**Kick-off: serving robot with tray**

Our customer is a college enterprise club that runs a café and open days. It wants a wheeled serving robot that brings drinks and snacks to seated guests. A steward drives it by phone and stays in sight. The club will build up a small fleet, so plan on 5 robots a year. Students will look after them with hand tools and a bench drill.

**Use**
- Indoors on level floors, with door strips up to 5 mm high. Tables are 750 mm high.
- It carries 2 kg at about 0.6 m/s and turns on the spot between tables.
- It drives for 0.6 h without a halt, on 12 V. A flat battery is changed without tools.
- The tray has at least 350 × 220 mm of flat floor, and its rim is 650 to 850 mm above the ground. It keeps in a spilled half-litre drink and comes off without tools for washing.
- The robot has a friendly face, with its eyes 1,050 to 1,350 mm up, level with a seated guest's.

**Limits**
- At most 650 mm wide, 750 mm long and 1,400 mm high.
- At most 20 kg, so that two students can carry it upstairs.

**Safety**
- Anyone nearby can stop it by hand. A 250 N blow on the stop control must neither break it nor tip the robot.
- It halts by itself before people, table edges and steps, and when it loses its radio commands.

**Money**
Materials, bought parts and outside work should stay under €1,500 a robot, with one-off tooling under €1,000 in all.

**Who makes it**
We do. We are a small product workshop with lathes, mills, 3D printers, sheet cutting and folding, woodworking, plastic forming, a welding bay and hand assembly. Nearby firms cast, mould, spin, extrude, plate, cut rubber and make circuit boards. The usual catalogues deliver within a week.

---

## What the café asks of the machine

I take 14.5 kg for the empty robot, so 16.5 kg or 162 N with its load. The tray has to reach out in front at table height, and the face sits near 1.2 m. That makes a tall, light machine on a short base. Three cases size it: turning on the spot, a 250 N blow on the stop control, and a hand pressing on the tray.

## Four driven wheels, and why two lose

Two driven wheels with castors in front would save two motors. But the front then rolls on small wheels. To climb a 5 mm strip, a 32 mm roller needs a push of 1.06 times its load (11.6/11). A 120 mm wheel needs 0.44 times (24/55). A castor that big would need its swing circle inside the skirt, so I drive four fixed 120 mm wheels and steer by running the two sides at different speeds.

The price is scrubbing in a turn. The castors' springs take 39 N, which leaves 31 N on each wheel on average. With a track of 530, a wheelbase of 230 and a grip of 1, a wheel needs 31 × 115/265 × 0.06 = 0.8 N·m. Ramping up at 1 m/s² takes only 16.5 × 1/4 × 0.06 = 0.25 N·m, so turning sets the motor. I choose a 36 mm planetary gearmotor of 1.5 N·m. At 100 rpm under load it gives 0.63 m/s.

## Keeping it upright

The stop button stands 145 mm behind the rear axle. A 250 N blow there makes 36 N·m, against about 142 N × 80 mm = 11 N·m from the robot's weight (its centre of mass is an estimate). On four wheels alone it would go over. Moving the rear axle 150 mm back, for a wheelbase of 380, would put about 38 N on each wheel and raise the turning torque to 38 × 190/265 × 0.06 = 1.6 N·m, above the motor's steady rating.

So a castor guards the rear instead. It runs on a sprung post that presses with 30 N and rises 4 mm to a hard stop. Even with its rollers swung forward, the blow lands only 25 mm behind them: 6 N·m against 28 N·m. A second castor at the front presses with 9 N. When the robot backs, its rollers swing to 34 mm ahead of the front axle and lengthen the base there.

## Wheels that don't hang on the gearbox

The wheel's middle lies 45 mm from the gearbox face, and the shaft is only 20 long. Even with a dished rim, an 80 N side push at the tyre would put 80 × 60 = 4.8 N·m on the gearbox's own bearings. Each wheel therefore has a steel hub in two 6801 bearings, in a turned aluminium housing. The motor shaft slides into the hub's D bore and carries torque only. A bent steel bracket holds motor and housing under the deck. The rims are printed in PETG and carry bought rubber rings.

## A frame of one tube

A 12 mm plywood deck carries the drives and electrics. Four posts of 19.05 mm square aluminium tube, 1.6 thick, rise 901 mm from it. Six crossbars tie them, and plywood plates sit at waist and shoulder. A welded steel frame would need a jig, and steel posts of the same section would weigh three times the 1.1 kg of these. Sawn and drilled tube suits five robots a year. Bonded sleeves keep the bolts from crushing it. The skirt and torso skins, screwed on, help to brace the bolted frame.

## Who carries the tray

Arms alone could carry it. But 50 N at each hand, 253 mm ahead of the upper arm, would twist each cemented elbow with 12.7 N·m. Instead, two lengths of the same tube run out under the tray from the crossbars to its front edge. Under 10 N each they bend about 0.4 mm at the tip. The arms, in 42.2 mm PVC pipe, now only steady the tray. A thumb screw at each hand holds it, and with both out it slides off forward.

The tray is vacuum-formed in one piece from ABS, so no seam can leak. Its rear wall stands 40 mm above the floor, and half a litre stands about 5 mm deep. The tray sensor sits over the rim, as a notch round a lower one would leave only 13 mm of wall. The top of the ledge at the waist is formed too, with drain holes outside the skirt.

## Skins and head without moulds

The €1,000 for tooling rules out injection moulds. The skirt, torso and hatch are white ABS sheet, laser-cut, with the skirt and torso bent hot. Oversize holes and slots in the skirt take up bending errors. Only the two formed pans need plugs.

The bowl, head drum and lid are spun from 0.76 mm aluminium. They are round and few, and each needs only a simple former. Their edges are rolled to a bead, so no hand meets a cut edge. The upturned bowl roofs the windows in the shoulder plate and shades two rangers. One M10 tube clamps bowl, neck and drum together.

## Power, stopping and seeing

A 12 V, 7.2 Ah lead-acid battery weighs 2.3 kg, is cheap and sits low between the axles. Over 0.6 h it allows at most 12 A on average, and less at that rate of discharge. Each motor has its own bridge, limited to 3.35 A, so all four draw at most 13.4 A through a 25 A fuse.

The stop button faces upward on the back. Its contact feeds the relay coils and also the bridges' enable line, so a welded relay can't keep the robot driving. A 250 N blow 65 mm from the back pulls on the pod's two upper screws with 250 × 65/61 = 266 N. Two ribs close to the screws therefore stiffen the 1.5 mm skin.

Three time-of-flight rangers look at the floor and knees ahead, at table tops, and behind. At 1 m/s² the robot stops from 0.63 m/s in 0.2 m.

## Leads and loom

Motor leads rise through grommets in the deck. The upper loom is clipped to two of the rear crossbars. The stop cable ends in a keyed plug with a loop, so the torso's back can be laid aside. The board's supply, stop and coil plugs are of three series that don't mate.

## Building and servicing

Drives and castors go under the deck first, then posts, boards and waist plate. Skirt, ledge, upper frame and arms follow. The last arm joint is cemented with the hand against a tray, which serves as the jig. The head goes on, then the torso's back, the wheels and the battery.

The front panel holds on four magnets. Behind it the battery is strapped with hook-and-loop and has push-on tabs. Fuses are reached through the rear hatch. Wheels, drives and boards are screwed on, so students can change them with hand tools and circlip pliers.

## Check against the brief

- **Size:** met. 580 wide, 1,250 high, and about 645 long with the rear castor at its furthest swing.
- **Mass:** 14.5 kg is an estimate, to be weighed. The limit leaves 5.5 kg.
- **Speed:** met by calculation, 0.63 m/s.
- **Turning on the spot:** met by calculation, 0.8 of 1.5 N·m.
- **0.6 h of driving on 12 V:** to be tested.
- **2 kg load:** the bearers hold it easily: all 20 N at one tip gives 20 × 309/425 = 15 MPa at the drilled section, and the alloy yields at about 170. They run to the tray's front edge, so that hot drinks there can't tip it. Bearers 80 mm shorter would leave a load ahead of their ends to the thumb screws' clamp alone.
- **Tray:** met for its floor of about 395 × 245, its rim at 762 and coming off without tools.
- **Spilled half litre:** met by calculation in ramped driving, not shown for an emergency stop. A start at 1 m/s² piles it up about 16 mm at the rear wall, and a surge to twice that, 32 mm, still stays under the wall's 40. A turn on the spot at full speed would throw it at the front wall with 2.38² × 0.32 = 1.8 m/s², and a surge could top the wall. The controller therefore holds such turns to half speed, which leaves a quarter of that. The stop button's braking isn't ramped, and above about 1.6 m/s² its surge could top the front wall; the braking has to be worked out, and softened if it is harder. A notch for the tray sensor would leave 13, too little. The sensor therefore looks out over the rim, 53 mm above the tray's floor; its view of low cups is to be tested.
- **Eyes:** met, at 1,203.
- **Battery change without tools:** met.
- **5 mm strips:** to be tested. The front castor's post takes 4 mm and the last 1 mm lifts the robot; the rear one's stiffer spring lifts the rear wheels after about 2 mm. Whether the wheels still on the floor can push it over from rest has to be calculated first.
- **Stopping by hand:** missed. The button, 719 up, is easy to reach from the sides and the back, but not from in front of the tray. A second button in series must face up beside one of the tray's front corners, where the tray still slides out past it, above a castor asked for below and on a mount that takes the same 250 N. Its place and mount have to be worked out together with that castor.
- **250 N on the stop:** under a blow straight down it stays upright by calculation; the pod's strength is to be tested. A blow leaning 7 degrees backward makes 250 × (719 × 0.12 + 25) = 28 N·m and could tip it, so the rear castor must move further back, within the 100 mm of length still free.
- **Halting for people, edges, steps and lost radio:** missed in a turn on the spot, otherwise to be tested. In such a turn the tray's front corners sweep about 90 mm beyond the wheels, where no ranger looks, so side rangers must be added.
- **Cost:** not costed. Sheet skins, pipe arms, sawn tube, catalogue drives and the absence of moulds serve it. Before release, each robot must be priced against €1,500, and the plugs and spinning formers against €1,000.

The main weakness is forward tipping. With 2 kg aboard, about (142 × 150 − 20 × 80)/210 = 94 N down on the tray's front edge lifts the rear clear of the floor, so nobody may lean on the tray. Guests will all the same, so a pair of castors with hard stops must replace the front one, their rollers always under the tray's front corners; how they pass feet and door strips within 750 mm of length has to be worked out. These castors, the second stop button, the rear castor's move and the side rangers are not in the model below yet, and all hold up its release. Backing into a table can also pitch it forward; the controller cuts the drive at a 6 degree lean or a jolt. There is no holding brake, so it parks on level floors only, and the gearboxes are not sealed against water.

design.py (build123d, millimetres) builds the pieces and their assembly, and ends with product, the parts list, where each made piece names the folder of its shop programs. Its other words: bodies: what moves as one, the first standing still; joins: how the copies of a body hold; joints: a tree, each at 0 in the pose drawn; holds_by: the pair that keeps a setting, or hand, or load; lifted: off the floor for this move; flexible: thin and springy; stops: copies that meet at the end of a range; rolls: how it runs on the floor; springs: their two ends; cables: drawn only; order: each copy with the way it comes from, and how far; show: about six seconds of the product at work; along: threaded on before the wire is fixed; in_place: wound, tied or threaded where it sits; carries: the load of its use; yearly: how many are made in a year; spec: the ratings, loads, sizes and flows of such a product; drives: what moves each axis; tools: tool points with their payload. Part 1 of 3:

FILE: design.py
"""Serving robot: four driven wheels and two castors under a plywood deck, a tube frame, white skins and one tray. It faces -y."""
import math

from build123d import *


SIDES = (1, -1)
QUARTERS = [(sx, sy) for sy in (-1, 1) for sx in SIDES]
UP, DOWN, RIGHT, LEFT, BACK, FRONT = (0, 0, 1), (0, 0, -1), (1, 0, 0), (-1, 0, 0), (0, 1, 0), (0, -1, 0)
ON = (Align.CENTER, Align.CENTER, Align.MIN)
UNDER = (Align.CENTER, Align.CENTER, Align.MAX)

# Stock
SKIN, THIN_SKIN, PANEL, FILM = 2, 1.5, 3, 0.5
TRAY_WALL, PAN_WALL, DRAFT, FORMED_R, FORMED_CORNER = 2.1, 1.6, 3, 5, 8  # the tray and the ledge's top are vacuum-formed, so that no seam holds a spill
SHEET, BRACKET_T, BEND_R = 2.28, 3.04, 3.2  # 13 gauge plates and 11 gauge brackets
SPUN = 0.76  # wall of the bowl and the head
PLY, ROUTER_R = 12, 4
TUBE, TUBE_WALL = 19.05, 1.6  # 3/4 inch square tube
SLEEVE_D, SLEEVE_WALL, SLEEVE_L, SLEEVE_HOLE = 7.938, 1.2, TUBE - TUBE_WALL, 8.2  # 5/16 inch tube that keeps a bolt from crushing a tube or pipe
PIPE, PIPE_WALL = 42.2, 2  # 1 1/4 inch PVC pipe
CLEAR, CLOSE_M3 = {2.9: 3.2, 3: 3.4, 3.5: 3.8, 4: 4.5, 5: 5.5, 10: 10.5}, 3.2
PILOT = {1.7: 1.4, 3.5: 2.8}  # for tapping screws in plastics and thin aluminium
WOOD_PILOT = {2.9: 2, 3: 2, 3.5: 2.5}
WASHER_D, WASHER_T = 9, 0.8  # M4
TEE_BARREL, TEE_FLANGE, TEE_T, TEE_H = 6.5, 17, 1.2, 10  # M5 tee nut

# Wheels
WHEEL_D, WHEEL_W, TRACK = 120, 50, 530
AXLES_Y = (-180, 50)
AXLE_Z = WHEEL_D / 2
RIM_D, RIM_WALL, RIM_LIP_D, RIM_LIP, RIM_BEAD = 110, 3, 116, 3, 2  # the tyre is stretched over the bead, the lower of the two lips
RIM_WEB, RIM_BOSS_D, RIM_RIBS, RIM_RIB, RIM_CLAMPED, PRINT_PLAY = 3, 36, 6, 2.4, 10, 0.3
TYRE_W, TREAD_GROOVES, GROOVE_W, GROOVE_DEEP = WHEEL_W - 2 * RIM_LIP, 72, 1.2, 0.6

# Each hub runs in two ball bearings of its own; the gearmotor's shaft only turns it
BEARING_BORE, BEARING_D, BEARING_W, BEARING_RING_D = 12, 21, 5, 14.9  # 6801
HOUSING_D, HOUSING_L, HOUSING_BORE, HOUSING_FLANGE_D, HOUSING_FLANGE, HOUSING_SCREW_R, LEAD_IN = 27, 42, 19, 46, 5.5, 20, 0.5
HOUSING_RECESS_D, HOUSING_RECESS = 34.4, 2  # over the heads of the gearmotor's screws
BEARINGS_Z = (6, HOUSING_L - BEARING_W)  # from the housing's foot
HUB_START, HUB_COLLAR_D, HUB_COLLAR, HUB_FLANGE_D, HUB_FLANGE, HUB_REGISTER, HUB_SCREW_R = 3, 14.5, 1.5, 29, 5.5, 3, 10
HUB_JOURNAL = HOUSING_L - HUB_START
HUB_L = HUB_JOURNAL + HUB_COLLAR + HUB_FLANGE
HUB_DRIVE_L, HUB_PLAY, HUB_RELIEF_D = 17, 0.05, 9  # D bore for the 8 mm D shaft
CIRCLIP_T, CIRCLIP_GROOVE_D, CIRCLIP_GROOVE_W = 1, 11.5, 1.1  # DIN 471 12 x 1
CIRCLIP_Z = BEARINGS_Z[0] - HUB_START - CIRCLIP_GROOVE_W

# Planetary gearmotor with the usual 36 mm face: a boss of 22 and four M3 on a circle of 28
GEARBOX_D, GEARBOX_L, CAN_D, CAN_L, MOTOR_RING, MOTOR_TAP = 36, 39.5, 35.8, 57, 28, 7
SHAFT_D, SHAFT_FLAT, SHAFT_L, FLAT_L, BOSS_D, BOSS_H, MOTOR_TAG, MOTOR_TAG_X = 8, 7, 20, 15, 22, 2.5, 6, 11.8
BRACKET_X, BRACKET_W, BRACKET_FOOT, BRACKET_LEG, BRACKET_PAD, BRACKET_WINDOW_D = 223, 46, 62, 50, (36, 64), 26
BRACKET_HOLES = [(x, s * 24) for x in (34, 54) for s in SIDES]  # a key reaches them beside the gearmotor
FACE_X = BRACKET_X - BRACKET_T

# The rear one presses with 30 N and lets the robot lean back only about 2 degrees. The front one presses with 9 N. In backing it swings ahead of the axle, and at a lean
# of 7.5 degrees, 12 short of the balance, it lifts the front wheels, which then can't drive on under the robot.
CASTOR_Y, CASTOR_H, CASTOR_TRAIL, CASTOR_TURN = -184, 52, 30, 38
ROLLER_D, ROLLER_W, ROLLER_PITCH, CASTOR_AXLE = 32, 18, 20, 6
TAIL_CASTOR_Y, CASTOR_STEM, CASTOR_WASHER, CASTOR_RISE, CASTOR_DROP = 200, 12, 2, 4, 2
CASTOR_POST_D, CASTOR_FOOT_D, CASTOR_FOOT, CASTOR_TAP = 14, 28, 6, 17
GUIDE_D, GUIDE_FLANGE_D, GUIDE_FLANGE, GUIDE_SCREW_R, GUIDE_PLAY = 20, 46, 4, 19, 0.15
FRONT_SPRING, REAR_SPRING = (1.6, 25, 4, 37), (2.8, 27, 3.5, 31.8)  # wire, outside, active coils and free length: 1.1 and 10.8 N/mm

# Skirt, hatch and ledge
HEM_Z, HEM_W, HEM_D, SLOPE, SKIRT_R, FRONT_SEAM = 65, 474, 460, 8, 50, 60  # the front panel's seams lie FRONT_SEAM inside the sides
AXLE_NOTCH_D, SEAM, SKIRT_GAP, SKIRT_HOLE_D = 32, 0.5, 2, 4.5  # gap under the ledge, and holes with room for a hot-bent sheet's errors
LAP_L, LAP_W, LAP_GLUED, LAP_Z = 340, 28, 9, 284  # strips behind the seams
HEM_STRIP, HEM_SHOWS, HEM_NOTCHES, HEM_NOTCH_W, HEM_NOTCH_PITCH = (368, 22), 7, 4, 16, 74  # the notched edge that shows under the front hem
MAGNET_D, MAGNET_T, MAGNETS_AT = 10, 2, [(5, s * 150) for s in SIDES]
HATCH_Z, HATCH_W, HATCH_H, HATCH_R = 220, 230, 190, 8
HATCH_SCREWS = [(sx * 105, sy * 75) for sx, sy in QUARTERS]
FRAME_W, FRAME_T, FRAME_X, FRAME_FOOT = 24, 6, 110, -90
VENTS, VENT_L, VENT_W, VENT_PITCH = 5, 120, 4, 12
SWITCH_AT, SWITCH_CUT, SOCKET_AT, SOCKET_D = (-70, 355), (28.7, 22), (70, 355), 12  # across and up the skirt's back
LEDGE_W, LEDGE_D, LEDGE_Z, LEDGE_H, LEDGE_R, GLUE_GAP = 408, 400, 415, 80, 4, 0.1
LEDGE_WINDOW, LEDGE_SCREWS = (224, 176), [(sx * 125, sy * 40) for sx, sy in QUARTERS]
DRAIN_D, DRAINS = 8, [(sx * 190, sy * 186) for sx, sy in QUARTERS]  # a spill drains outside the skirt
WEIR_W, WEIR_DEEP, LEDGE_POST_HOLE = 292, 10, (22, 22, 3.5)  # the rear rim is lower than the window's collar, and lets the torso's back slide out

# Torso
TORSO_W, TORSO_D, TORSO_R, TORSO_TOP = 286, 260, 20, 1007
SHELL_SCREWS_Z, ARM_HOLE_D = (520, 680, 960), 47
STOP_Z, STOP_OUT, STOP_D = 680, 65, 22  # the stop button faces up, outside the bowl's rim, so that a blow on it goes down into the rear castor
POD_W, POD_D, POD_H, POD_WALL, POD_BOSS, POD_RIB_GAP, POD_RIB = 70, 86, 70, 2, 9, 1, (220, 38)
POD_TOP = 4  # the wall that carries the button and takes the blow; a 22 mm button fits panels of 1 to 6
STOP_SOCKET_D = 12  # GX12

# Frame
DECK_Z, WAIST_Z, SHOULDER_Z = 91, 465, 1004
DECK_TOP, WAIST_TOP, SHOULDER_TOP = DECK_Z + PLY, WAIST_Z + PLY, SHOULDER_Z + PLY
PAN_Z = WAIST_TOP + GLUE_GAP  # the ledge's top is bedded in silicone round the posts and its screws
TORSO_Z, PAN_H = PAN_Z + PAN_WALL, LEDGE_Z + LEDGE_H - PAN_Z
PLATE_R, WAIST_WINDOW, POST_WINDOW = 54, (200, 132), 23
POST_X, POST_Y = TORSO_W / 2 - THIN_SKIN - TUBE / 2, 95
CROSSBAR_Y, CROSSBAR_L, BEARER_X, BEARER_Y = POST_Y - TUBE, 280, 100, (-385, 90)
ANGLE_W, ANGLE_LEG, ANGLE_HOLE = 19, 36, 24
PILLAR_SEAT, CORE_Z, CORE_L, CORE_WASHER, CORE_NUT = 3, 990, 200, 2.5, 5
CASTOR_POST_L, GUIDE_Z = DECK_TOP + CASTOR_DROP - CASTOR_H, CASTOR_H + CASTOR_FOOT + CASTOR_RISE
GUIDE_L, SPRING_L = DECK_TOP - GUIDE_Z, DECK_Z - GUIDE_FLANGE - CASTOR_H - CASTOR_FOOT

# Tray, arms and hands
TRAY_W, TRAY_D, TRAY_Z, TRAY_H = 410, 260, 720, 42
TRAY_HOLE_D, THUMB_HEAD_D, THUMB_HEAD, THUMB_L, THUMB_KNURL = 8, 20, 4, 10, 57  # with two thumb screws out, the tray slides off forward; the holes let each hand lie 1.5 off its place
HIGH_SPOTS = 0.1  # a formed wall is wavy on the side away from its tool, and a pivot bears on its high spots
TRAY_Y = -(TORSO_D + TRAY_D) / 2 - SEAM
SENSOR_Z, SENSOR, SENSOR_SCREW_X, SENSOR_LEAD_D = 775, (40, 22, 10), 14, 12  # the sensor sits on the torso, 2 above the tray's rim, over a hole that passes its plug
ELBOW_X, ELBOW_Z, ARM_SLOPE, WRIST_Y = 233, 765, 18, -280
ARM_Y = -POST_Y + TUBE / 2 + SHEET + PIPE / 2
ELBOW_R, SOCKET_L, SOCKET_OD, UPPER_ARM_L = 24, 25, 48, 170
FOREARM_L = ARM_Y - ELBOW_R - WRIST_Y
ARM_BOLTS = ((ELBOW_X - POST_X) / math.cos(math.radians(ARM_SLOPE)), 170)  # from the elbow along the upper arm
ARM_PLATE_Z, ARM_PLATE_H, ARM_WASHER = 808, 50, 1
PLUG_IN, PLUG_OUT, PLUG_RIB, PLUG_PAD, PLUG_SCREWS = 40, 14, 7, 14, (10, 30)
HAND_Y, HAND_Z, HAND_EAR, HAND_EAR_R = -315, 752, 29, 7
BARREL_D, BARREL_L, BARREL_BORE, BARREL_SCREW_Y, LOCK_AT = 38, 34, 12, 11, 9
PIVOT_D, PIVOT_T, PIVOT_PIN, PIVOT_PIN_L = 40, 6, 11.8, 19  # the tray doesn't tilt: the pin slides in the barrel to take up the arms' spread, and is then locked
PIVOT_INSERT_D, PIVOT_INSERT, PIVOT_INSERT_HOLE, PIVOT_BORE = 6, 8, 10, 4.2  # M5 heat-set insert
HAND_X = ELBOW_X + PLUG_PAD
PIVOT_X = ELBOW_X + HIGH_SPOTS - (ELBOW_X - TRAY_W / 2) * math.cos(math.radians(DRAFT)) + (ELBOW_Z - TRAY_Z - TRAY_H) * math.sin(math.radians(DRAFT))
WRIST_SCREWS = [(WRIST_Y - PLUG_OUT / 2, ELBOW_Z + s * 7) for s in SIDES]

# Bowl, neck and head
BOWL_H, BOWL_KNEE, BOWL_KNEE_R, BOWL_R, BOWL_RIM_D, BOWL_RIM_R = 97, 127, 68, 157, 350, 5
BEAD_R, BEAD_CURL = 1.6, 270  # each spun edge is rolled inward, so that no hand meets the cut
NECK_Z = SHOULDER_TOP + BOWL_H
NECK_H, NECK_D, NECK_COLLAR_D, NECK_COLLAR_H, NECK_SCREW_R, NECK_SCREWS = 42, 44, 54, 10, 28, 3
FLARE_D, FLARE_H, FLARE_R, FLARE_EDGE = 150, 19, 140, 2
HEAD_Z = NECK_Z + NECK_H
HEAD_D, HEAD_H, HEAD_R, LID_H, LID_PLAY = 300, 95, 3, 8, 0.5
FACE_ANGLE, FACE_Z, FACE_H = 112, 1159, 82
EYE_ANGLE, EYE_Z, EYE, PUPIL, GLINT_D, GLINT_AT = 19.5, 1203, (56, 60), (30, 42), 16, (-10, -15)  # cut-outs, stuck on the band

# Electrics
BATTERY, BATTERY_Y, BATTERY_TABS = (151, 65, 94), -35, [(62, 17), (62, -17)]
STRAP_X, STRAP_W, STRAP_T, STRAP_SLOT = 40, 20, 1.5, (30, 8)
PCB, STANDOFF_H, PCB_HOLE_D, PCB_MARGIN = 1.6, 10, 3.2, 4
DRIVER, DRIVER_X = (72, 60), 62
DRIVER_POLE, DRIVER_TERMINAL_Y, DRIVER_PLUG = 5.08, 24, (-30, -6)
CONTROL, CONTROL_Y = (120, 70), 156
CONTROL_PLUGS = {"right": (-38, -29), "tray": (0, -29), "floor": (17, -29), "left": (38, -29), "coil": (-54, 4), "precharge": (-54, 16), "stop": (-54, -12),
                 "supply": (54, -16), "ahead": (54, -1), "behind": (54, 15)}
RELAYS_AT, FUSES_AT, BUS_AT = [(-124, 172), (-86, 180)], [(74, 175, 0), (98, 175, 0), (-88, 146, 90)], (48, 106)
RELAY_EAR, FUSE_EARS, BUS_EARS, EAR_T, BUS_POSTS = 22, 27, 38, 4, (-24, -12, 0, 12, 24)
RELAY_TABS = {"30": (0, 9), "87a": (0, 0), "87": (0, -9), "85": (-9, 0), "86": (9, 0)}
RESISTOR, RESISTOR_FOOT, RESISTOR_TAG_X, RESISTOR_HOLES = (27, 14, 14), 2, 24.5, [(s * 9.15, s * 9.9) for s in SIDES]  # the usual 25 W housing
HEAT_PLATE, HEAT_PLATE_AT, RESISTOR_Y, THERMOSTAT_Y = (44, 96), (-178, 136), -14, 28  # the resistor and its thermostat lie on a metal plate, on standoffs over a window
THERMOSTAT_PITCH, THERMOSTAT_EAR, THERMOSTAT_H, THERMOSTAT_TAB_X = 24, 0.7, 20, 6  # half-inch snap disc
LEAD_HOLE_X, LEAD_HOLE_D, LEAD_CLIP_Y = 105, 25, -75
# Three rangers of 8 x 8 zones, none of which has the robot in its view. One under the tray sees 8 to 68 degrees down: knees, seats, feet, and the floor or a drop from 180
# ahead of the wheels. Two look out under the bowl's rim: ahead from level to 43 degrees down, at table tops up to the tray's edge, and behind from 12 to 72 degrees down.
FLOOR_RANGER, AHEAD_RANGER, BEHIND_RANGER = (141, 690, 38), (139, 1013, 21), (139, 1013, 42)  # from the middle, height, and degrees down
RANGER, RANGER_HOLES, RANGER_PLUG, RANGER_PLUG_Y = (18, 13), [(s * 6.35, -4) for s in SIDES], (9.9, 4.5, 8), 3.75
HOLDER_W, HOLDER_FOOT_Y, HOLDER_SCREWS = 30, -64, [(s * 9, -72) for s in SIDES]
MOUNT_W, MOUNT_EAVE, MOUNT_TOP, MOUNT_LEAD_Z, MOUNT_LEAD = 24, 702, 712, 704, (12, 10)
CLIP_D, LOOM_CLIP_D, CLIP_T, CLIP_EAR = 5, 12, 1.2, 8  # the screw lies CLIP_EAR beyond the bundle

TAN, COS, SIN = (f(math.radians(SLOPE)) for f in (math.tan, math.cos, math.sin))


# Places

def at(point, way=UP, x=None):
    return Location(Plane(point, x_dir=x, z_dir=way))


def skirt_half(z):
    """Half the skirt's width and depth, outside, at height z."""
    return HEM_W / 2 - (z - HEM_Z) * TAN, HEM_D / 2 - (z - HEM_Z) * TAN


def on_skirt(out, across, z):
    """A place on the skirt's face that looks toward out; its z points outward and its y up the slope."""
    out = Vector(out)
    along, half = Vector(UP).cross(out), skirt_half(z)[out.X == 0]
    return at(out * half + along * across + Vector(0, 0, z), out * COS + Vector(0, 0, SIN), along)


def on_arm(side, far):
    """The point of the upper arm's axis that lies far from the elbow."""
    return Vector(side * (ELBOW_X - far * math.cos(math.radians(ARM_SLOPE))), ARM_Y, ELBOW_Z + far * math.sin(math.radians(ARM_SLOPE)))


def arm_way(side):
    return on_arm(side, 1) - on_arm(side, 0)


def on_ranger(out, z, tilt):
    """A ranger's place on the front; its z is the line of sight."""
    return at((0, -out, z), (0, -math.cos(math.radians(tilt)), -math.sin(math.radians(tilt))), RIGHT)


def rolled(side):
    """Turns a forearm about its axis, so that the hand stands square on the tray's drafted wall."""
    return Pos(side * ELBOW_X, 0, ELBOW_Z) * Rot(0, side * DRAFT, 0) * Pos(-side * ELBOW_X, 0, -ELBOW_Z)


def board_holes(size):
    return [(sx * (size[0] / 2 - PCB_MARGIN), sy * (size[1] / 2 - PCB_MARGIN)) for sx, sy in QUARTERS]


def bolt_circle(radius, first, count=3):
    return [(radius * math.cos(a), radius * math.sin(a)) for a in (math.radians(first + 360 * k / count) for k in range(count))]


def front_half(z):
    """Half the width between the front panel's seams at height z."""
    return skirt_half(z)[0] - FRONT_SEAM


def behind(places, depth):
    """The far ends of bolts, facing the other way."""
    return [p * Pos(0, 0, -depth) * Rot(180, 0, 0) for p in places]


def in_plan(places):
    return [(p.position.X, p.position.Y) for p in places]


WHEELS = [(s, y) for y in AXLES_Y for s in SIDES]
WHEEL_NAMES = ["front left wheel", "front right wheel", "rear left wheel", "rear right wheel"]
MOTORS = [at((s * FACE_X, y, AXLE_Z), (s, 0, 0), (0, -s, 0)) for s, y in WHEELS]
MOTOR_BRACKETS = [at((s * BRACKET_X, y, DECK_Z), DOWN, (-s, 0, 0)) for s, y in WHEELS]
MOTOR_HOLES = bolt_circle(MOTOR_RING / 2, 45, 4)
MOTOR_SCREWS = [p * Pos(x, y, BRACKET_T) for p in MOTORS for x, y in MOTOR_HOLES]
HOUSINGS = [p * Pos(0, 0, BRACKET_T) for p in MOTORS]
HOUSING_HOLES, HUB_HOLES = bolt_circle(HOUSING_SCREW_R, 30), bolt_circle(HUB_SCREW_R, 30)
HOUSING_SCREWS = [p * Pos(x, y, HOUSING_FLANGE) for p in HOUSINGS for x, y in HOUSING_HOLES]
BEARINGS = [p * Pos(0, 0, z) for p in HOUSINGS for z in BEARINGS_Z]
HUBS = [p * Pos(0, 0, HUB_START) for p in HOUSINGS]
RIMS = [at((s * (TRACK + WHEEL_W) / 2, y, AXLE_Z), (-s, 0, 0), (0, -s, 0)) for s, y in WHEELS]
RIM_SEAT = (TRACK + WHEEL_W) / 2 - BRACKET_X - HUB_START - HUB_L
RIM_SCREWS = [p * Pos(x, y, HUB_L + RIM_CLAMPED) for p in HUBS for x, y in HUB_HOLES]
CASTORS = [Location((0, y, CASTOR_H), (0, 0, turn)) for y, turn in ((CASTOR_Y, CASTOR_TURN), (TAIL_CASTOR_Y, 180))]
CASTOR_NAMES, SPRING_NAMES = ["castor", "rear castor"], ["Front castor spring-1", "Rear castor spring-1"]
CASTOR_WASHERS = [p * Pos(0, 0, CASTOR_POST_L) for p in CASTORS]
GUIDES, GUIDE_HOLES = [Location((0, y, GUIDE_Z), (0, 0, turn)) for y, turn in ((CASTOR_Y, 0), (TAIL_CASTOR_Y, 180))], bolt_circle(GUIDE_SCREW_R, 90)
GUIDE_SCREWS = [p * at((x, y, DECK_Z - GUIDE_FLANGE - GUIDE_Z), DOWN) for p in GUIDES for x, y in GUIDE_HOLES]
SPRINGS = [p * Pos(0, 0, CASTOR_FOOT) for p in CASTORS]
ROLLERS = [p * at((k * ROLLER_PITCH, -CASTOR_TRAIL, ROLLER_D / 2 - CASTOR_H), RIGHT) for p in CASTORS for k in (-1, 0, 1)]

POSTS = [at((sx * POST_X, sy * POST_Y, DECK_TOP), UP, (sy, 0, 0)) for sx, sy in QUARTERS]
ANGLES = [at((sx * POST_X, sy * POST_Y + s * TUBE / 2, DECK_TOP), UP, (0, s, 0)) for sx, sy in QUARTERS for s in SIDES]
ANGLES += [at((s * (BATTERY[0] / 2 + 0.5), BATTERY_Y, DECK_TOP), UP, (s, 0, 0)) for s in SIDES]
DRIVE_SCREWS, ANGLE_SCREWS = [p * Pos(x, y, BRACKET_T) for p in MOTOR_BRACKETS for x, y in BRACKET_HOLES], [p * Pos(ANGLE_HOLE, 0, BRACKET_T) for p in ANGLES]
BRACKET_SCREWS = DRIVE_SCREWS + ANGLE_SCREWS
LEVELS = (WAIST_Z - TUBE / 2, TRAY_Z + TUBE / 2, SHOULDER_Z - TUBE / 2)
CROSSBARS = [at((0, s * CROSSBAR_Y, z), (0, 0, up), (-s * up, 0, 0)) for z, up in zip(LEVELS, (1, -1, 1)) for s in (-1, 1)]
FOOT_BOLTS = [at((sx * POST_X, sy * (POST_Y + TUBE / 2 + BRACKET_T), DECK_TOP + ANGLE_HOLE), (0, sy, 0)) for sx, sy in QUARTERS]
PLATE_BOLTS = [at((sx * BEARER_X, sy * CROSSBAR_Y, z - TUBE), DOWN) for z in (WAIST_Z, SHOULDER_Z) for sx, sy in QUARTERS]
TUBE_BOLTS = [at((sx * POST_X, sy * (POST_Y + TUBE / 2), z), (0, sy, 0)) for z in LEVELS for sx, sy in QUARTERS]
TUBE_BOLTS += [at((sx * BEARER_X, sy * CROSSBAR_Y, TRAY_Z - TUBE), DOWN) for sx, sy in QUARTERS]
ARM_SLEEVES = [at(on_arm(s, far) + Vector(0, PIPE / 2, 0), BACK) for far in ARM_BOLTS for s in SIDES]
SHOULDER_BOLTS, ARM_END_BOLTS = behind(ARM_SLEEVES[:2], PIPE + SHEET + TUBE), behind(ARM_SLEEVES[2:], PIPE + SHEET)
LOCK_NUTS = behind(FOOT_BOLTS, TUBE + 2 * BRACKET_T) + behind(TUBE_BOLTS, 2 * TUBE) + [p * Pos(0, 0, ARM_WASHER) for p in ARM_SLEEVES]
SLEEVES = [p * Pos(0, 0, -BRACKET_T) for p in FOOT_BOLTS] + TUBE_BOLTS + behind(TUBE_BOLTS, 2 * TUBE) + PLATE_BOLTS + SHOULDER_BOLTS
SLEEVE_TUBES = [*[f"Post-{k}" for k in (1, 2, 3, 4) * 4], *[f"Tray bearer-{k}" for k in (1, 2) * 2],  # the tube in which each sleeve is bonded
                *[f"Crossbar-{2 * level + k}" for level in (0, 1, 2, 1, 0, 2) for k in (1, 1, 2, 2)], "Post-1", "Post-2"]
TEE_NUTS = behind(BRACKET_SCREWS, BRACKET_T + PLY) + behind(PLATE_BOLTS, TUBE + PLY)
BEARER_PLUGS = [at((s * BEARER_X, BEARER_Y[0], TRAY_Z - TUBE / 2), FRONT, RIGHT) for s in SIDES]

EDGE_SCREW_AT, EDGE_SCREW_Z = 70, PLY / 2 + 1
DECK_EDGE_SCREWS = [on_skirt((s, 0, 0), s * y, DECK_Z + EDGE_SCREW_Z) for s in SIDES for y in (-110, 135)] + [on_skirt(BACK, s * EDGE_SCREW_AT, DECK_Z + EDGE_SCREW_Z) for s in SIDES]
WAIST_EDGE_SCREWS = [on_skirt(out, s * EDGE_SCREW_AT, WAIST_Z + EDGE_SCREW_Z) for out in (RIGHT, LEFT, BACK) for s in SIDES]
SKIRT_SCREWS = DECK_EDGE_SCREWS + WAIST_EDGE_SCREWS
SKIRT_FRONT, SEAM_LEAN = on_skirt(FRONT, 0, HEM_Z), math.degrees(math.atan(SIN))
LAPS = [on_skirt(FRONT, s * front_half(LAP_Z), LAP_Z) * Rot(0, 0, 90 + s * (90 + SEAM_LEAN)) * Pos(LAP_W / 2 - LAP_GLUED, 0, -SKIN - PANEL) for s in SIDES]
KEEPERS = [p * Pos(x, y, PANEL - WASHER_T) for p in LAPS for x, y in MAGNETS_AT]
HATCH = on_skirt(BACK, 0, HATCH_Z)
SWITCH, CHARGE_SOCKET = on_skirt(BACK, *SWITCH_AT), on_skirt(BACK, *SOCKET_AT)
POD = at((0, TORSO_D / 2, STOP_Z - POD_H / 2), BACK, LEFT)
POD_HOLES = [(sx * (POD_W - POD_BOSS) / 2, sy * (POD_H - POD_BOSS) / 2) for sx, sy in QUARTERS]
POD_SCREWS = behind([POD * Pos(x, y) for x, y in POD_HOLES], THIN_SKIN)
STOP = at((0, TORSO_D / 2 + STOP_OUT, STOP_Z), UP, FRONT)
STOP_SOCKET = at(POD.position, FRONT, RIGHT)
SHELL_SCREWS = [at((sx * TORSO_W / 2, sy * POST_Y, z), (sx, 0, 0)) for sx, sy in QUARTERS for z in SHELL_SCREWS_Z]

UPPER_ARMS = [at(on_arm(s, ELBOW_R), arm_way(s), BACK) for s in SIDES]
ELBOWS = [at(on_arm(s, 0), arm_way(s).cross(Vector(FRONT)), arm_way(s)) for s in SIDES]
FOREARMS = [rolled(s) * at((s * ELBOW_X, WRIST_Y, ELBOW_Z), BACK, DOWN) for s in SIDES]
PLUGS = [rolled(s) * at((s * ELBOW_X, WRIST_Y, ELBOW_Z), BACK, (s, 0, 0)) for s in SIDES]
FOREARM_SCREWS = [rolled(s) * at((s * ELBOW_X, WRIST_Y + y, ELBOW_Z - PIPE / 2), DOWN) for s in SIDES for y in PLUG_SCREWS]
HAND_PLATES = [rolled(s) * at((x, HAND_Y, HAND_Z), RIGHT, BACK) for s, x in zip(SIDES, (HAND_X, -HAND_X - SHEET))]
HAND_SCREWS = [rolled(s) * at((s * (HAND_X + SHEET), y, z), (s, 0, 0)) for s in SIDES for y, z in WRIST_SCREWS]
BARRELS = [rolled(s) * at((s * (HAND_X - BARREL_L), HAND_Y, HAND_Z), (s, 0, 0), DOWN) for s in SIDES]
BARREL_SCREWS = [p * Pos(0, s * BARREL_SCREW_Y, BARREL_L + SHEET) for p in BARRELS for s in SIDES]
LOCK_SCREWS = [p * at((PIVOT_PIN / 2 + 20, 0, LOCK_AT), RIGHT) for p in BARRELS]
PIVOTS = [rolled(s) * at((s * PIVOT_X, HAND_Y, HAND_Z), (s, 0, 0)) for s in SIDES]
PIVOT_INSERTS, TRAY_SCREWS = behind(PIVOTS, 0), behind(PIVOTS, HIGH_SPOTS + TRAY_WALL)
TRAY_SENSOR = at((0, -TORSO_D / 2, SENSOR_Z), FRONT, RIGHT)
SENSOR_SCREWS = [at((s * SENSOR_SCREW_X, THIN_SKIN - TORSO_D / 2, SENSOR_Z), BACK) for s in SIDES]

NECK_HOLES = bolt_circle(NECK_SCREW_R, 90, NECK_SCREWS)
CORE_WASHERS = [at((0, 0, SHOULDER_Z), DOWN), Pos(0, 0, SHOULDER_TOP - PILLAR_SEAT), Pos(0, 0, HEAD_Z + SPUN)]
CORE_NUTS = [p * Pos(0, 0, CORE_WASHER) for p in CORE_WASHERS] + [CORE_WASHERS[2] * Pos(0, 0, CORE_WASHER + CORE_NUT)]  # the last is a jam nut
EYES = [Location((0, 0, EYE_Z), (0, 0, s * EYE_ANGLE)) for s in SIDES]

BOARD_Z = DECK_TOP + STANDOFF_H
DRIVERS = [Location((s * DRIVER_X, AXLES_Y[1], BOARD_Z), (0, 0, -90 * s)) for s in SIDES]
CONTROLLER = Pos(0, CONTROL_Y, BOARD_Z)
HEAT_SINK = Pos(*HEAT_PLATE_AT, BOARD_Z)
STANDOFFS = [p * Pos(x, y, -STANDOFF_H) for p, size in ((DRIVERS[0], DRIVER), (DRIVERS[1], DRIVER), (CONTROLLER, CONTROL), (HEAT_SINK, HEAT_PLATE)) for x, y in board_holes(size)]
BOARD_SCREWS = [p * Pos(0, 0, STANDOFF_H + thickness) for p, thickness in zip(STANDOFFS, [PCB] * 12 + [SHEET] * 4)]
RELAYS, FUSE_HOLDERS = [Pos(x, y, DECK_TOP) for x, y in RELAYS_AT], [Location((x, y, DECK_TOP), (0, 0, turn)) for x, y, turn in FUSES_AT]
MINUS_BAR, PLUS_BAR = (Pos(s * BUS_AT[0], BUS_AT[1], DECK_TOP) for s in SIDES)
BRAKE_RESISTOR, THERMOSTAT = HEAT_SINK * Location((0, RESISTOR_Y, SHEET), (0, 0, 90)), HEAT_SINK * Pos(0, THERMOSTAT_Y, SHEET)
HEAT_SCREWS = [BRAKE_RESISTOR * Pos(x, y, RESISTOR_FOOT) for x, y in RESISTOR_HOLES] + [THERMOSTAT * Pos(s * THERMOSTAT_PITCH / 2, 0, THERMOSTAT_EAR) for s in SIDES]
HEAT_NUTS = [at((x, y, BOARD_Z), DOWN) for x, y in in_plan(HEAT_SCREWS)]
HOLDERS = [Location((0, 0, SHOULDER_TOP), (0, 0, turn)) for turn in (0, 180)]
HOLDER_FIXINGS = [p * Pos(x, y, EAR_T) for p in HOLDERS for x, y in HOLDER_SCREWS]
LOOM_CLIPS = [at((-LOOM_CLIP_D / 2 - CLIP_EAR, CROSSBAR_Y - TUBE / 2, z), FRONT, RIGHT) for z in LEVELS[:2]]
LEAD_CLIPS = [at((s * LEAD_HOLE_X, LEAD_CLIP_Y, DECK_TOP), UP, (-s, 0, 0)) for s in SIDES]
CLIP_SCREWS = [p * Pos(d / 2 + CLIP_EAR, 0, 2 * CLIP_T) for places, d in ((LOOM_CLIPS, LOOM_CLIP_D), (LEAD_CLIPS, CLIP_D)) for p in places]
UNIT_SCREWS = [*(p * Pos(0, RELAY_EAR, EAR_T) for p in RELAYS), *(p * Pos(0, s * FUSE_EARS, EAR_T) for p in FUSE_HOLDERS for s in SIDES),
               *(p * Pos(s * BUS_EARS, 0, EAR_T) for p in (MINUS_BAR, PLUS_BAR) for s in SIDES), *CLIP_SCREWS[2:]]
RANGERS, RANGER_NAMES = [on_ranger(*FLOOR_RANGER), Rot(0, 0, 180) * on_ranger(*BEHIND_RANGER), on_ranger(*AHEAD_RANGER)], ["Wide ranger-1", "Wide ranger-2", "Table ranger-1"]
RANGER_SCREWS = [p * Pos(x, y) for p in RANGERS for x, y in RANGER_HOLES]
STRAP_SLOTS = [(sx * STRAP_X, BATTERY_Y + sy * (BATTERY[1] + STRAP_SLOT[1]) / 2) for sx, sy in QUARTERS]
LEAD_HOLES = [(s * LEAD_HOLE_X, y) for s, y in WHEELS]


# Shapes that several pieces share

def bent_angle(foot, leg, sheet):
    """Section of a bent bracket: the heel at the origin, the foot along x, the leg along y."""
    with BuildSketch() as section:
        Polygon((0, 0), (foot, 0), (foot, sheet), (sheet, sheet), (sheet, leg), (0, leg), align=None)
        fillet(section.vertices().sort_by_distance((0, 0))[0], BEND_R + sheet)
        fillet(section.vertices().sort_by_distance((sheet + 1, sheet + 1))[0], BEND_R)
    return section.sketch


def hexagon(flats):
    with BuildSketch() as section:
        RegularPolygon(flats / 2, 6, major_radius=False)
    return section.sketch


def square_tube():
    with BuildSketch() as section:
        Rectangle(TUBE, TUBE)
        Rectangle(TUBE - 2 * TUBE_WALL, TUBE - 2 * TUBE_WALL, mode=Mode.SUBTRACT)
    return section.sketch


def bolt_way():
    """What is drilled out of a square tube for a bolt, and for its sleeve on the side of +z."""
    with BuildPart() as way:
        Cylinder(CLEAR[5] / 2, TUBE)
        Cylinder(SLEEVE_HOLE / 2, TUBE / 2, align=ON)
    return way.part


def pipe(length):
    with BuildPart() as tube:
        Cylinder(PIPE / 2, length, align=ON)
        Cylinder(PIPE / 2 - PIPE_WALL, length, align=ON, mode=Mode.SUBTRACT)
    return tube.part


def pyramid(wall):
    """The skirt's body, wall inside its outer faces."""
    low, high = HEM_Z - 20, WAIST_TOP + 20
    with BuildPart() as body:
        for plane, k, mode in ((Plane.XZ, 0, Mode.ADD), (Plane.YZ, 1, Mode.INTERSECT)):
            with BuildSketch(plane):
                Polygon(*[(s * (skirt_half(z)[k] - wall / COS), z) for s, z in ((-1, low), (1, low), (1, high), (-1, high))], align=None)
            extrude(amount=HEM_W, both=True, mode=mode)
        fillet(body.edges().filter_by(lambda e: e.bounding_box().size.Z > 1), SKIRT_R - wall)
    return body.part


def plate_size(z):
    """A plywood plate that fits the inside of the skirt at height z."""
    return [2 * (half - SKIN / COS - 0.02) for half in skirt_half(z)]


def front_outline(inset, beyond=0):
    """The skirt's front panel, in its own plane from the middle of the hem."""
    heights = (HEM_Z - beyond, WAIST_TOP - SKIRT_GAP + beyond)
    with BuildSketch() as outline:
        Polygon(*[(s * (front_half(heights[k]) - inset), (heights[k] - HEM_Z) / COS) for s, k in ((-1, 0), (1, 0), (1, 1), (-1, 1))], align=None)
    return outline.sketch


def dish(size, height, inset, window=None, beyond=0):
    """The body of a formed pan whose rim has size, inset from its outer faces; a collar rises round the window."""
    lean, top = math.tan(math.radians(DRAFT)), height + beyond
    with BuildPart() as body:
        with BuildSketch(Plane((0, 0, top), RIGHT, DOWN)):
            RectangleRounded(*[v + 2 * (beyond * lean - inset) for v in size], FORMED_CORNER + top * lean - inset)
        extrude(amount=top - inset, taper=DRAFT)
        if window:
            with BuildSketch():
                RectangleRounded(*[v + 2 * inset for v in window], FORMED_CORNER + inset)
            extrude(amount=top, taper=DRAFT, mode=Mode.SUBTRACT)
        fillet(body.edges().group_by(Axis.Z)[0], FORMED_R - inset)
    return body.part


def seat_edge(place, z=None):
    """(y, z) on the face that a ranger is screwed to: at the board's lower edge, or at the height z."""
    low, up = (place * Pos(0, -RANGER[1] / 2, -PCB)).position, Plane(place).y_dir
    point = low if z is None else low + up * (z - low.Z) / up.Z
    return point.Y, point.Z


def ranger_ways():
    """What is taken out behind a ranger: the way of its plug and lead, and two pilots."""
    with BuildPart() as ways:
        with Locations((0, RANGER_PLUG_Y)):
            Box(RANGER_PLUG[0] + 1, RANGER_PLUG[1] + 1, 4 * RANGER_PLUG[2], align=UNDER)
        with Locations(*RANGER_HOLES):
            Cylinder(PILOT[1.7] / 2, 7, align=UNDER)
    return ways.part


def mandrel(corners, radii):
    """The inside of a spun shell as (r, z), from the axis outward to the end of its bead."""
    with BuildLine() as line:
        Polyline(*corners)
        for corner, radius in zip(corners[1:], radii):
            fillet(line.vertices().sort_by_distance(corner)[0], radius)
        JernArc(corners[-1], (Vector(corners[-1]) - corners[-2]).normalized(), BEAD_R, BEAD_CURL)
    return Wire(line.edges())


def spun_wall(inside):
    with BuildSketch() as section:
        with BuildLine():
            add(inside.offset_2d(SPUN, side=Side.RIGHT, closed=True))
        make_face()
    return section.sketch


BEAD_D = 2 * (BEAD_R + SPUN)
BOWL_LINE = ([(0, 0), (BOWL_KNEE, 0), *[(r, BOWL_H - BEAD_D) for r in (BOWL_R, (BOWL_RIM_D - BEAD_D) / 2)]], (BOWL_KNEE_R, BOWL_RIM_R))
DRUM_R, DRUM_NECK_R, DRUM_STEP = HEAD_D / 2 - SPUN, HEAD_D / 2 - SPUN - BEAD_D - LID_PLAY, HEAD_H - LID_H - LID_PLAY - 2 * SPUN  # the drum is necked in under the lid, which lies flush
DRUM_LINE = ([(0, 0), (DRUM_R, 0), (DRUM_R, DRUM_STEP), (DRUM_NECK_R, DRUM_STEP), (DRUM_NECK_R, HEAD_H - 2 * SPUN - BEAD_D / 2)], (HEAD_R, BEAD_R, BEAD_D / 2))
LID_LINE = ([(0, 0), (DRUM_R, 0), (DRUM_R, LID_H - SPUN - BEAD_D / 2)], (BEAD_R,))


def film(layer, outline):
    """A patch of film on the front of the head, over as many others as layer says."""
    inside = HEAD_D / 2 + layer * FILM
    with BuildPart() as patch:
        Cylinder(inside + FILM, HEAD_H)
        Cylinder(inside, HEAD_H, mode=Mode.SUBTRACT)
        with BuildSketch(Plane.XZ):
            add(outline)
        extrude(amount=HEAD_D, mode=Mode.INTERSECT)
    return patch.part


def torso_shell(side):
    """The front (-1) or rear (1) part of the torso; they meet in the plane of the upper arms."""
    with BuildPart() as shell:
        with BuildSketch(Plane.XY.offset(TORSO_Z)):
            RectangleRounded(TORSO_W, TORSO_D, TORSO_R)
            RectangleRounded(TORSO_W - 2 * THIN_SKIN, TORSO_D - 2 * THIN_SKIN, TORSO_R - THIN_SKIN, mode=Mode.SUBTRACT)
            with Locations((0, ARM_Y - side * (TORSO_D - SEAM / 2))):
                Rectangle(2 * TORSO_W, 2 * TORSO_D, mode=Mode.SUBTRACT)
        extrude(amount=TORSO_TOP - TORSO_Z)
        with BuildSketch(Plane.YZ):
            with Locations((ARM_Y, ELBOW_Z + (ELBOW_X - (TORSO_W - THIN_SKIN) / 2) * math.tan(math.radians(ARM_SLOPE)))):
                Circle(ARM_HOLE_D / 2)
            with Locations(*[(side * POST_Y, z) for z in SHELL_SCREWS_Z]):
                Circle(CLEAR[4] / 2)
        extrude(amount=TORSO_W, both=True, mode=Mode.SUBTRACT)
    return shell.part


# Base

def make_deck():
    with BuildPart() as deck:
        with BuildSketch(Plane.XY.offset(DECK_Z)):
            RectangleRounded(*plate_size(DECK_Z), PLATE_R)
        extrude(amount=PLY, taper=SLOPE)
        with BuildSketch(Plane.XY.offset(DECK_Z)):
            for d, spots in DECK_HOLES:
                with Locations(*spots):
                    Circle(d / 2)
            with Locations(*STRAP_SLOTS):
                SlotOverall(*STRAP_SLOT)
            for size, spots in DECK_WINDOWS:
                with Locations(*spots):
                    RectangleRounded(*size, WINDOW_R)
        extrude(amount=PLY, mode=Mode.SUBTRACT)
        with Locations(*DECK_EDGE_SCREWS):
            Cylinder(WOOD_PILOT[3] / 2, EDGE_PILOT, align=UNDER, mode=Mode.SUBTRACT)
    return deck.part


EDGE_PILOT, WINDOW_R = 20, 15
DECK_WINDOWS = [((60, 146), [(s * 177, -65) for s in SIDES]), ((58, 96), [(178, 140)]), ((58, 70), [HEAT_PLATE_AT]), ((120, 62), [(0, -118)])]  # they lighten the deck and air battery and resistor
DECK_HOLES = [(WOOD_PILOT[2.9], in_plan(GUIDE_SCREWS)), (WOOD_PILOT[3.5], in_plan(UNIT_SCREWS)), (CLEAR[3], in_plan(STANDOFFS)), (TEE_BARREL, in_plan(BRACKET_SCREWS)),
              (GUIDE_D + 0.2, in_plan(CASTORS)), (LEAD_HOLE_D, LEAD_HOLES)]


def bent_motor_bracket():
    with BuildPart() as bracket:
        with BuildSketch(Plane.XZ):
            add(bent_angle(BRACKET_FOOT, BRACKET_LEG, BRACKET_T))
        extrude(amount=BRACKET_W / 2, both=True)
        with Locations((BRACKET_FOOT, 0, 0)):  # the foot widens for its screws
            Box(*BRACKET_PAD, BRACKET_T, align=(Align.MAX, Align.CENTER, Align.MIN))
        fillet(bracket.edges().filter_by(Axis.X).group_by(Axis.Z)[-1] + bracket.edges().filter_by(Axis.Z).group_by(Axis.X)[-1], 6)
        fillet(bracket.edges().filter_by(Axis.Z).filter_by_position(Axis.X, 10, BRACKET_FOOT - 10), 3)
        with Locations(*[(x, y, BRACKET_T) for x, y in BRACKET_HOLES]):
            Hole(CLEAR[5] / 2, BRACKET_T)
        with Locations((BRACKET_FOOT - BRACKET_PAD[0] / 2, 0, BRACKET_T)):
            Hole(BRACKET_WINDOW_D / 2, BRACKET_T)
        with Locations(BRACKET_FACE):
            Hole((BOSS_D + 0.3) / 2, BRACKET_T)
    return bracket.part


BRACKET_FACE = at((0, 0, DECK_Z - AXLE_Z), LEFT, FRONT)


def make_motor_bracket():
    with BuildPart() as bracket:
        add(bent_motor_bracket())
        with Locations(*[BRACKET_FACE * Pos(x, y) for x, y in MOTOR_HOLES]):
            Hole(CLOSE_M3 / 2, BRACKET_T)
        with Locations(*[BRACKET_FACE * Pos(x, y) for x, y in HOUSING_HOLES]):  # M3
            Hole(1.5, BRACKET_T)
    return bracket.part


def make_bearing_housing():
    with BuildPart() as housing:
        Cylinder(HOUSING_D / 2, HOUSING_L, align=ON)
        Cylinder(HOUSING_FLANGE_D / 2, HOUSING_FLANGE, align=ON)
        fillet(housing.edges().filter_by(GeomType.CIRCLE).group_by(Axis.Z)[1].sort_by(SortBy.RADIUS)[0], 1)
        Hole(HOUSING_BORE / 2)
        Cylinder(BEARING_D / 2, BEARINGS_Z[0] + BEARING_W, align=ON, mode=Mode.SUBTRACT)
        Cylinder(HOUSING_RECESS_D / 2, HOUSING_RECESS, align=ON, mode=Mode.SUBTRACT)
        with Locations((0, 0, HOUSING_L)):
            Hole(BEARING_D / 2, BEARING_W)
        rings = housing.edges().filter_by(GeomType.CIRCLE)
        chamfer(rings.group_by(Axis.Z)[0].sort_by(SortBy.RADIUS)[-1:] + rings.group_by(Axis.Z)[1].sort_by(SortBy.RADIUS)[:1], LEAD_IN)
        rings = housing.edges().filter_by(GeomType.CIRCLE)
        chamfer(rings.group_by(Axis.Z)[-1] + rings.group_by(SortBy.RADIUS)[-1].sort_by(Axis.Z)[-1:], LEAD_IN)
        with Locations(*[(x, y, HOUSING_FLANGE) for x, y in HOUSING_HOLES]):
            Hole(CLEAR[3] / 2, HOUSING_FLANGE)
    return housing.part


def drive_bore():
    """The section that the gearmotor's shaft slides in."""
    with BuildSketch() as section:
        Circle(SHAFT_D / 2 + HUB_PLAY)
        with Locations((SHAFT_FLAT + HUB_PLAY, 0)):
            Rectangle(SHAFT_D, 2 * SHAFT_D, mode=Mode.SUBTRACT)
    return section.sketch


def make_wheel_hub():
    with BuildPart() as hub:
        Cylinder(BEARING_BORE / 2, HUB_JOURNAL, align=ON)
        with Locations((0, 0, HUB_L)):
            Cylinder(HUB_COLLAR_D / 2, HUB_COLLAR + HUB_FLANGE, align=UNDER)
            Cylinder(HUB_FLANGE_D / 2, HUB_FLANGE, align=UNDER)
        rings = hub.edges().filter_by(GeomType.CIRCLE)
        chamfer(rings.group_by(Axis.Z)[0] + rings.group_by(SortBy.RADIUS)[-1], LEAD_IN)
        with BuildSketch(Plane.XY.offset(CIRCLIP_Z)):
            Circle(BEARING_BORE)
            Circle(CIRCLIP_GROOVE_D / 2, mode=Mode.SUBTRACT)
        extrude(amount=CIRCLIP_GROOVE_W, mode=Mode.SUBTRACT)
        extrude(drive_bore(), HUB_L, mode=Mode.SUBTRACT)
        Cone(HUB_RELIEF_D / 2, 0, HUB_RELIEF_D / 2, align=ON, mode=Mode.SUBTRACT)  # lead-in
        with Locations((0, 0, HUB_DRIVE_L)):  # the broach runs out here
            Cylinder(HUB_RELIEF_D / 2, HUB_L, align=ON, mode=Mode.SUBTRACT)
            Cone(0, HUB_RELIEF_D / 2, 0.3 * HUB_RELIEF_D, align=UNDER, mode=Mode.SUBTRACT)
        with Locations(*[(x, y, HUB_L) for x, y in HUB_HOLES]):  # M4
            Hole(2, HUB_FLANGE)
    return hub.part


def make_wheel_rim():
    with BuildPart() as rim:
        Cylinder(RIM_LIP_D / 2, RIM_LIP, align=ON)
        Cylinder(RIM_D / 2, WHEEL_W, align=ON)
        with Locations((0, 0, RIM_LIP + TYRE_W)):
            Cylinder(RIM_D / 2 + RIM_BEAD, RIM_LIP, align=ON)
            Cone(RIM_D / 2, RIM_D / 2 + RIM_BEAD, RIM_BEAD, align=UNDER)
        chamfer(rim.edges().group_by(Axis.Z)[-1] + rim.edges().group_by(Axis.Z)[0], LEAD_IN)
        with Locations((0, 0, RIM_WEB)):
            Cylinder(RIM_D / 2 - RIM_WALL, WHEEL_W, align=ON, mode=Mode.SUBTRACT)
        Cylinder(RIM_BOSS_D / 2, RIM_SEAT + HUB_REGISTER, align=ON)
        with PolarLocations(RIM_D / 4, RIM_RIBS, 30):
            Box(RIM_D / 2 - RIM_WALL, RIM_RIB, RIM_SEAT, align=ON)
        with Locations((0, 0, RIM_SEAT)):  # register for the hub's flange
            Cylinder(HUB_FLANGE_D / 2 + PRINT_PLAY, HUB_REGISTER, align=ON, mode=Mode.SUBTRACT)
        with Locations(*[at((x, -y, 0), DOWN) for x, y in HUB_HOLES]):
            CounterBoreHole(CLEAR[4] / 2, WASHER_D / 2 + PRINT_PLAY, RIM_SEAT - RIM_CLAMPED, RIM_SEAT)
    return rim.part


def make_castor_post():  # its foot meets the guide as it rises, and its washer as it drops
    with BuildPart() as post:
        Cylinder(CASTOR_POST_D / 2, CASTOR_POST_L, align=ON)
        Cylinder(CASTOR_FOOT_D / 2, CASTOR_FOOT, align=ON)
        rings = post.edges().filter_by(GeomType.CIRCLE)
        chamfer(rings.group_by(Axis.Z)[-1] + rings.group_by(SortBy.RADIUS)[-1], LEAD_IN)
        Hole(6.8 / 2)
        with Locations(at((0, 0, 0), DOWN), (0, 0, CASTOR_POST_L)):  # M8, for the castor's stem and the bolt
            Hole(4, CASTOR_TAP)
    return post.part

def make_castor_guide():
    with BuildPart() as guide:
        Cylinder(GUIDE_D / 2, GUIDE_L, align=ON)
        with Locations((0, 0, GUIDE_L - PLY)):
            Cylinder(GUIDE_FLANGE_D / 2, GUIDE_FLANGE, align=UNDER)
        Hole((CASTOR_POST_D + GUIDE_PLAY) / 2)
        rings = guide.edges().filter_by(GeomType.CIRCLE)
        chamfer(rings.group_by(Axis.Z)[0] + rings.group_by(Axis.Z)[-1], LEAD_IN)
        with Locations(*GUIDE_HOLES):
            Hole(CLEAR[2.9] / 2)
    return guide.part


def coil_spring(wire, outside, *_):
    with BuildPart() as spring:
        Cylinder(outside / 2, SPRING_L, align=ON)
        Hole(outside / 2 - wire)
    return spring.part


def make_front_castor_spring():
    return coil_spring(*FRONT_SPRING)


def make_rear_castor_spring():
    return coil_spring(*REAR_SPRING)


def ranger_holder(out, z, tilt):
    """It lies on the shoulder plate and reaches over its edge."""
    place, edge = on_ranger(out, z - SHOULDER_TOP, tilt), -SHOULDER_PLATE[1] / 2 - PRINT_PLAY
    with BuildPart() as holder:
        with BuildSketch(Plane.YZ):
            Polygon((HOLDER_FOOT_Y, 0), (HOLDER_FOOT_Y, EAR_T), seat_edge(place, EAR_T), seat_edge(place), (edge, seat_edge(place)[1]), (edge, 0), align=None)
        extrude(amount=HOLDER_W / 2, both=True)
        fillet(holder.edges().filter_by(Axis.Z).group_by(Axis.Y)[-1], 4)
        with Locations(*HOLDER_SCREWS):
            Hole(CLEAR[3.5] / 2)
        with Locations(place):
            add(ranger_ways(), mode=Mode.SUBTRACT)
        with Locations(place * Pos(0, RANGER_PLUG_Y + RANGER_PLUG[1])):  # the plug's way is open at the top
            Box(RANGER_PLUG[0] + 1, 2 * RANGER_PLUG[1], 2 * RANGER_PLUG[2], align=UNDER, mode=Mode.SUBTRACT)
    return holder.part


def make_ranger_holder():
    return ranger_holder(*AHEAD_RANGER)


def make_rear_ranger_holder():
    return ranger_holder(*BEHIND_RANGER)


def make_ranger_mount():  # glued on the torso under the tray; its eave sheds drips
    place, skin = RANGERS[0], -TORSO_D / 2
    with BuildPart() as mount:
        with BuildSketch(Plane.YZ):
            Polygon((skin, seat_edge(place)[1]), (skin, MOUNT_TOP), seat_edge(place, MOUNT_EAVE), seat_edge(place), align=None)
        extrude(amount=MOUNT_W / 2, both=True)
        with Locations(place):
            add(ranger_ways(), mode=Mode.SUBTRACT)
    return mount.part


def make_heat_plate():
    with BuildPart() as plate:
        with BuildSketch():
            RectangleRounded(*HEAT_PLATE, PCB_MARGIN)
            with Locations(*board_holes(HEAT_PLATE), *[(x - HEAT_PLATE_AT[0], y - HEAT_PLATE_AT[1]) for x, y in in_plan(HEAT_SCREWS)]):
                Circle(CLEAR[3] / 2, mode=Mode.SUBTRACT)
        extrude(amount=SHEET)
    return plate.part


def circuit_board(size):
    with BuildPart() as board:
        with BuildSketch():
            Rectangle(*size)
            with Locations(*board_holes(size)):
                Circle(PCB_HOLE_D / 2, mode=Mode.SUBTRACT)
        extrude(amount=PCB)
    return board.part


def make_driver_board():
    return circuit_board(DRIVER)


def make_control_board():
    return circuit_board(CONTROL)


# Frame

POST_BOLTS_Z = [z - DECK_TOP for z in (DECK_TOP + ANGLE_HOLE, *LEVELS, on_arm(1, ARM_BOLTS[0]).Z)]


def make_post():
    with BuildPart() as post:
        extrude(square_tube(), SHOULDER_Z - DECK_TOP)
        with Locations(*[at((0, 0, z), BACK) for z in POST_BOLTS_Z]):
            add(bolt_way(), mode=Mode.SUBTRACT)
        with Locations(*[at((0, 0, z - DECK_TOP), RIGHT) for z in SHELL_SCREWS_Z]):
            Cylinder(PILOT[3.5] / 2, TUBE, mode=Mode.SUBTRACT)
    return post.part


def make_crossbar():
    with BuildPart() as bar:
        extrude(Plane.YZ * square_tube(), CROSSBAR_L / 2, both=True)
        with Locations(*[at((s * x, 0, 0), way) for s in SIDES for x, way in ((POST_X, BACK), (BEARER_X, DOWN))]):
            add(bolt_way(), mode=Mode.SUBTRACT)
        with Locations(at((0, 0, 0), BACK)):  # for a cable clip
            Cylinder(PILOT[3.5] / 2, TUBE, mode=Mode.SUBTRACT)
    return bar.part


def make_tray_bearer():
    with BuildPart() as bearer:
        extrude(Plane.XZ.offset(-BEARER_Y[1]) * square_tube(), BEARER_Y[1] - BEARER_Y[0])
        with Locations(*[at((0, s * CROSSBAR_Y, 0), DOWN) for s in SIDES]):
            add(bolt_way(), mode=Mode.SUBTRACT)
    return bearer.part


def sleeve_tube(length):
    with BuildPart() as sleeve:
        Cylinder(SLEEVE_D / 2, length, align=UNDER)
        Hole(SLEEVE_D / 2 - SLEEVE_WALL)
    return sleeve.part


def make_crush_sleeve():
    return sleeve_tube(SLEEVE_L)


def make_arm_sleeve():
    return sleeve_tube(PIPE)


def make_angle_bracket():
    with BuildPart() as bracket:
        with BuildSketch(Plane.XZ):
            add(bent_angle(ANGLE_LEG, ANGLE_LEG, BRACKET_T))
        extrude(amount=ANGLE_W / 2, both=True)
        fillet(bracket.edges().filter_by(Axis.X).group_by(Axis.Z)[-1] + bracket.edges().filter_by(Axis.Z).group_by(Axis.X)[-1], 3)
        with Locations((ANGLE_HOLE, 0, 0), at((0, 0, ANGLE_HOLE), RIGHT)):
            Hole(CLEAR[5] / 2, BRACKET_T)
    return bracket.part


WAIST_HOLES = [(WOOD_PILOT[3.5], LEDGE_SCREWS), (TEE_BARREL, in_plan(PLATE_BOLTS[:4]))]
SHOULDER_PLATE = (TORSO_W - 2 * THIN_SKIN - 1, TORSO_D - 2 * THIN_SKIN - 1, TORSO_R - THIN_SKIN)
SHOULDER_HOLES = [(WOOD_PILOT[3.5], in_plan(HOLDER_FIXINGS)), (TEE_BARREL, in_plan(PLATE_BOLTS[4:])), (CLEAR[10], [(0, 0)])]
PILLAR_SEAT_D = PIPE + 0.4
SHOULDER_WINDOWS = [((96, 120), [(s * 77, 0) for s in SIDES]), ((190, 31), [(0, s * 99) for s in SIDES])]
WAIST_SLOT, WAIST_SLOTS = (216, 54), [(0, s * 119) for s in SIDES]


def make_waist_plate():
    with BuildPart() as plate:
        with BuildSketch(Plane.XY.offset(WAIST_Z)):
            RectangleRounded(*plate_size(WAIST_Z), PLATE_R)
        extrude(amount=PLY, taper=SLOPE)
        with BuildSketch(Plane.XY.offset(WAIST_Z)):
            RectangleRounded(*WAIST_WINDOW, WINDOW_R)
            with Locations(*WAIST_SLOTS):
                RectangleRounded(*WAIST_SLOT, WINDOW_R)
            with Locations(*in_plan(POSTS)):
                RectangleRounded(POST_WINDOW, POST_WINDOW, ROUTER_R)
            for d, spots in WAIST_HOLES:
                with Locations(*spots):
                    Circle(d / 2)
        extrude(amount=PLY, mode=Mode.SUBTRACT)
        with Locations(*WAIST_EDGE_SCREWS):
            Cylinder(WOOD_PILOT[3] / 2, EDGE_PILOT, align=UNDER, mode=Mode.SUBTRACT)
    return plate.part


def make_shoulder_plate():
    with BuildPart() as plate:
        with BuildSketch():
            RectangleRounded(*SHOULDER_PLATE)
            for size, spots in SHOULDER_WINDOWS:
                with Locations(*spots):
                    RectangleRounded(*size, WINDOW_R, mode=Mode.SUBTRACT)
            for d, spots in SHOULDER_HOLES:
                with Locations(*spots):
                    Circle(d / 2, mode=Mode.SUBTRACT)
        extrude(amount=PLY)
        with Locations((0, 0, PLY)):
            Hole(PILLAR_SEAT_D / 2, PILLAR_SEAT)
    return plate.part


def make_arm_plate():
    with BuildPart() as plate:
        with BuildSketch():
            RectangleRounded(CROSSBAR_L, ARM_PLATE_H, 4)
            with Locations(*[(p.position.X, p.position.Z - ARM_PLATE_Z) for p in ARM_SLEEVES]):
                Circle(CLEAR[5] / 2, mode=Mode.SUBTRACT)
        extrude(amount=SHEET)
    return plate.part


# Skins

def make_skirt():  # back and sides in one; it is open at the front, so its girth follows the plates
    with BuildPart() as skirt:
        add(pyramid(0))
        add(pyramid(SKIN), mode=Mode.SUBTRACT)
        split(bisect_by=Plane.XY.offset(HEM_Z), keep=Keep.TOP)
        split(bisect_by=Plane.XY.offset(WAIST_TOP - SKIRT_GAP), keep=Keep.BOTTOM)
        with Locations(*[on_skirt((s, 0, 0), s * y, AXLE_Z) for s, y in WHEELS]):
            Cylinder(AXLE_NOTCH_D / 2, 6 * SKIN, mode=Mode.SUBTRACT)
        with Locations(*DECK_EDGE_SCREWS):
            Hole(SKIRT_HOLE_D / 2, 2 * SKIN)
        with BuildSketch(*WAIST_EDGE_SCREWS):  # slots, open to the top
            with Locations((0, SKIRT_HOLE_D / 2)):
                SlotOverall(2.5 * SKIRT_HOLE_D, SKIRT_HOLE_D, rotation=90)
        with BuildSketch(SKIRT_FRONT):
            add(front_outline(0, beyond=10))
        with BuildSketch(HATCH):
            RectangleRounded(HATCH_W, HATCH_H, HATCH_R)
        with BuildSketch(SWITCH):
            Rectangle(*SWITCH_CUT)
        with BuildSketch(CHARGE_SOCKET):
            Circle(SOCKET_D / 2 + 0.1)
        extrude(amount=2 * SKIN, both=True, mode=Mode.SUBTRACT)
    return skirt.part


def make_skirt_front():  # it is pulled off its magnets by the hem, and the battery slides out forward
    with BuildPart() as panel:
        extrude(front_outline(SEAM), SKIN)
    return panel.part


def make_lap_strip():  # the front panel's keepers drop into its holes, onto the magnets
    with BuildPart() as strip:
        with BuildSketch():
            RectangleRounded(LAP_W, LAP_L, 3)
            with Locations(*MAGNETS_AT):
                Circle(MAGNET_D / 2 + GLUE_GAP, mode=Mode.SUBTRACT)
        extrude(amount=PANEL)
    return strip.part
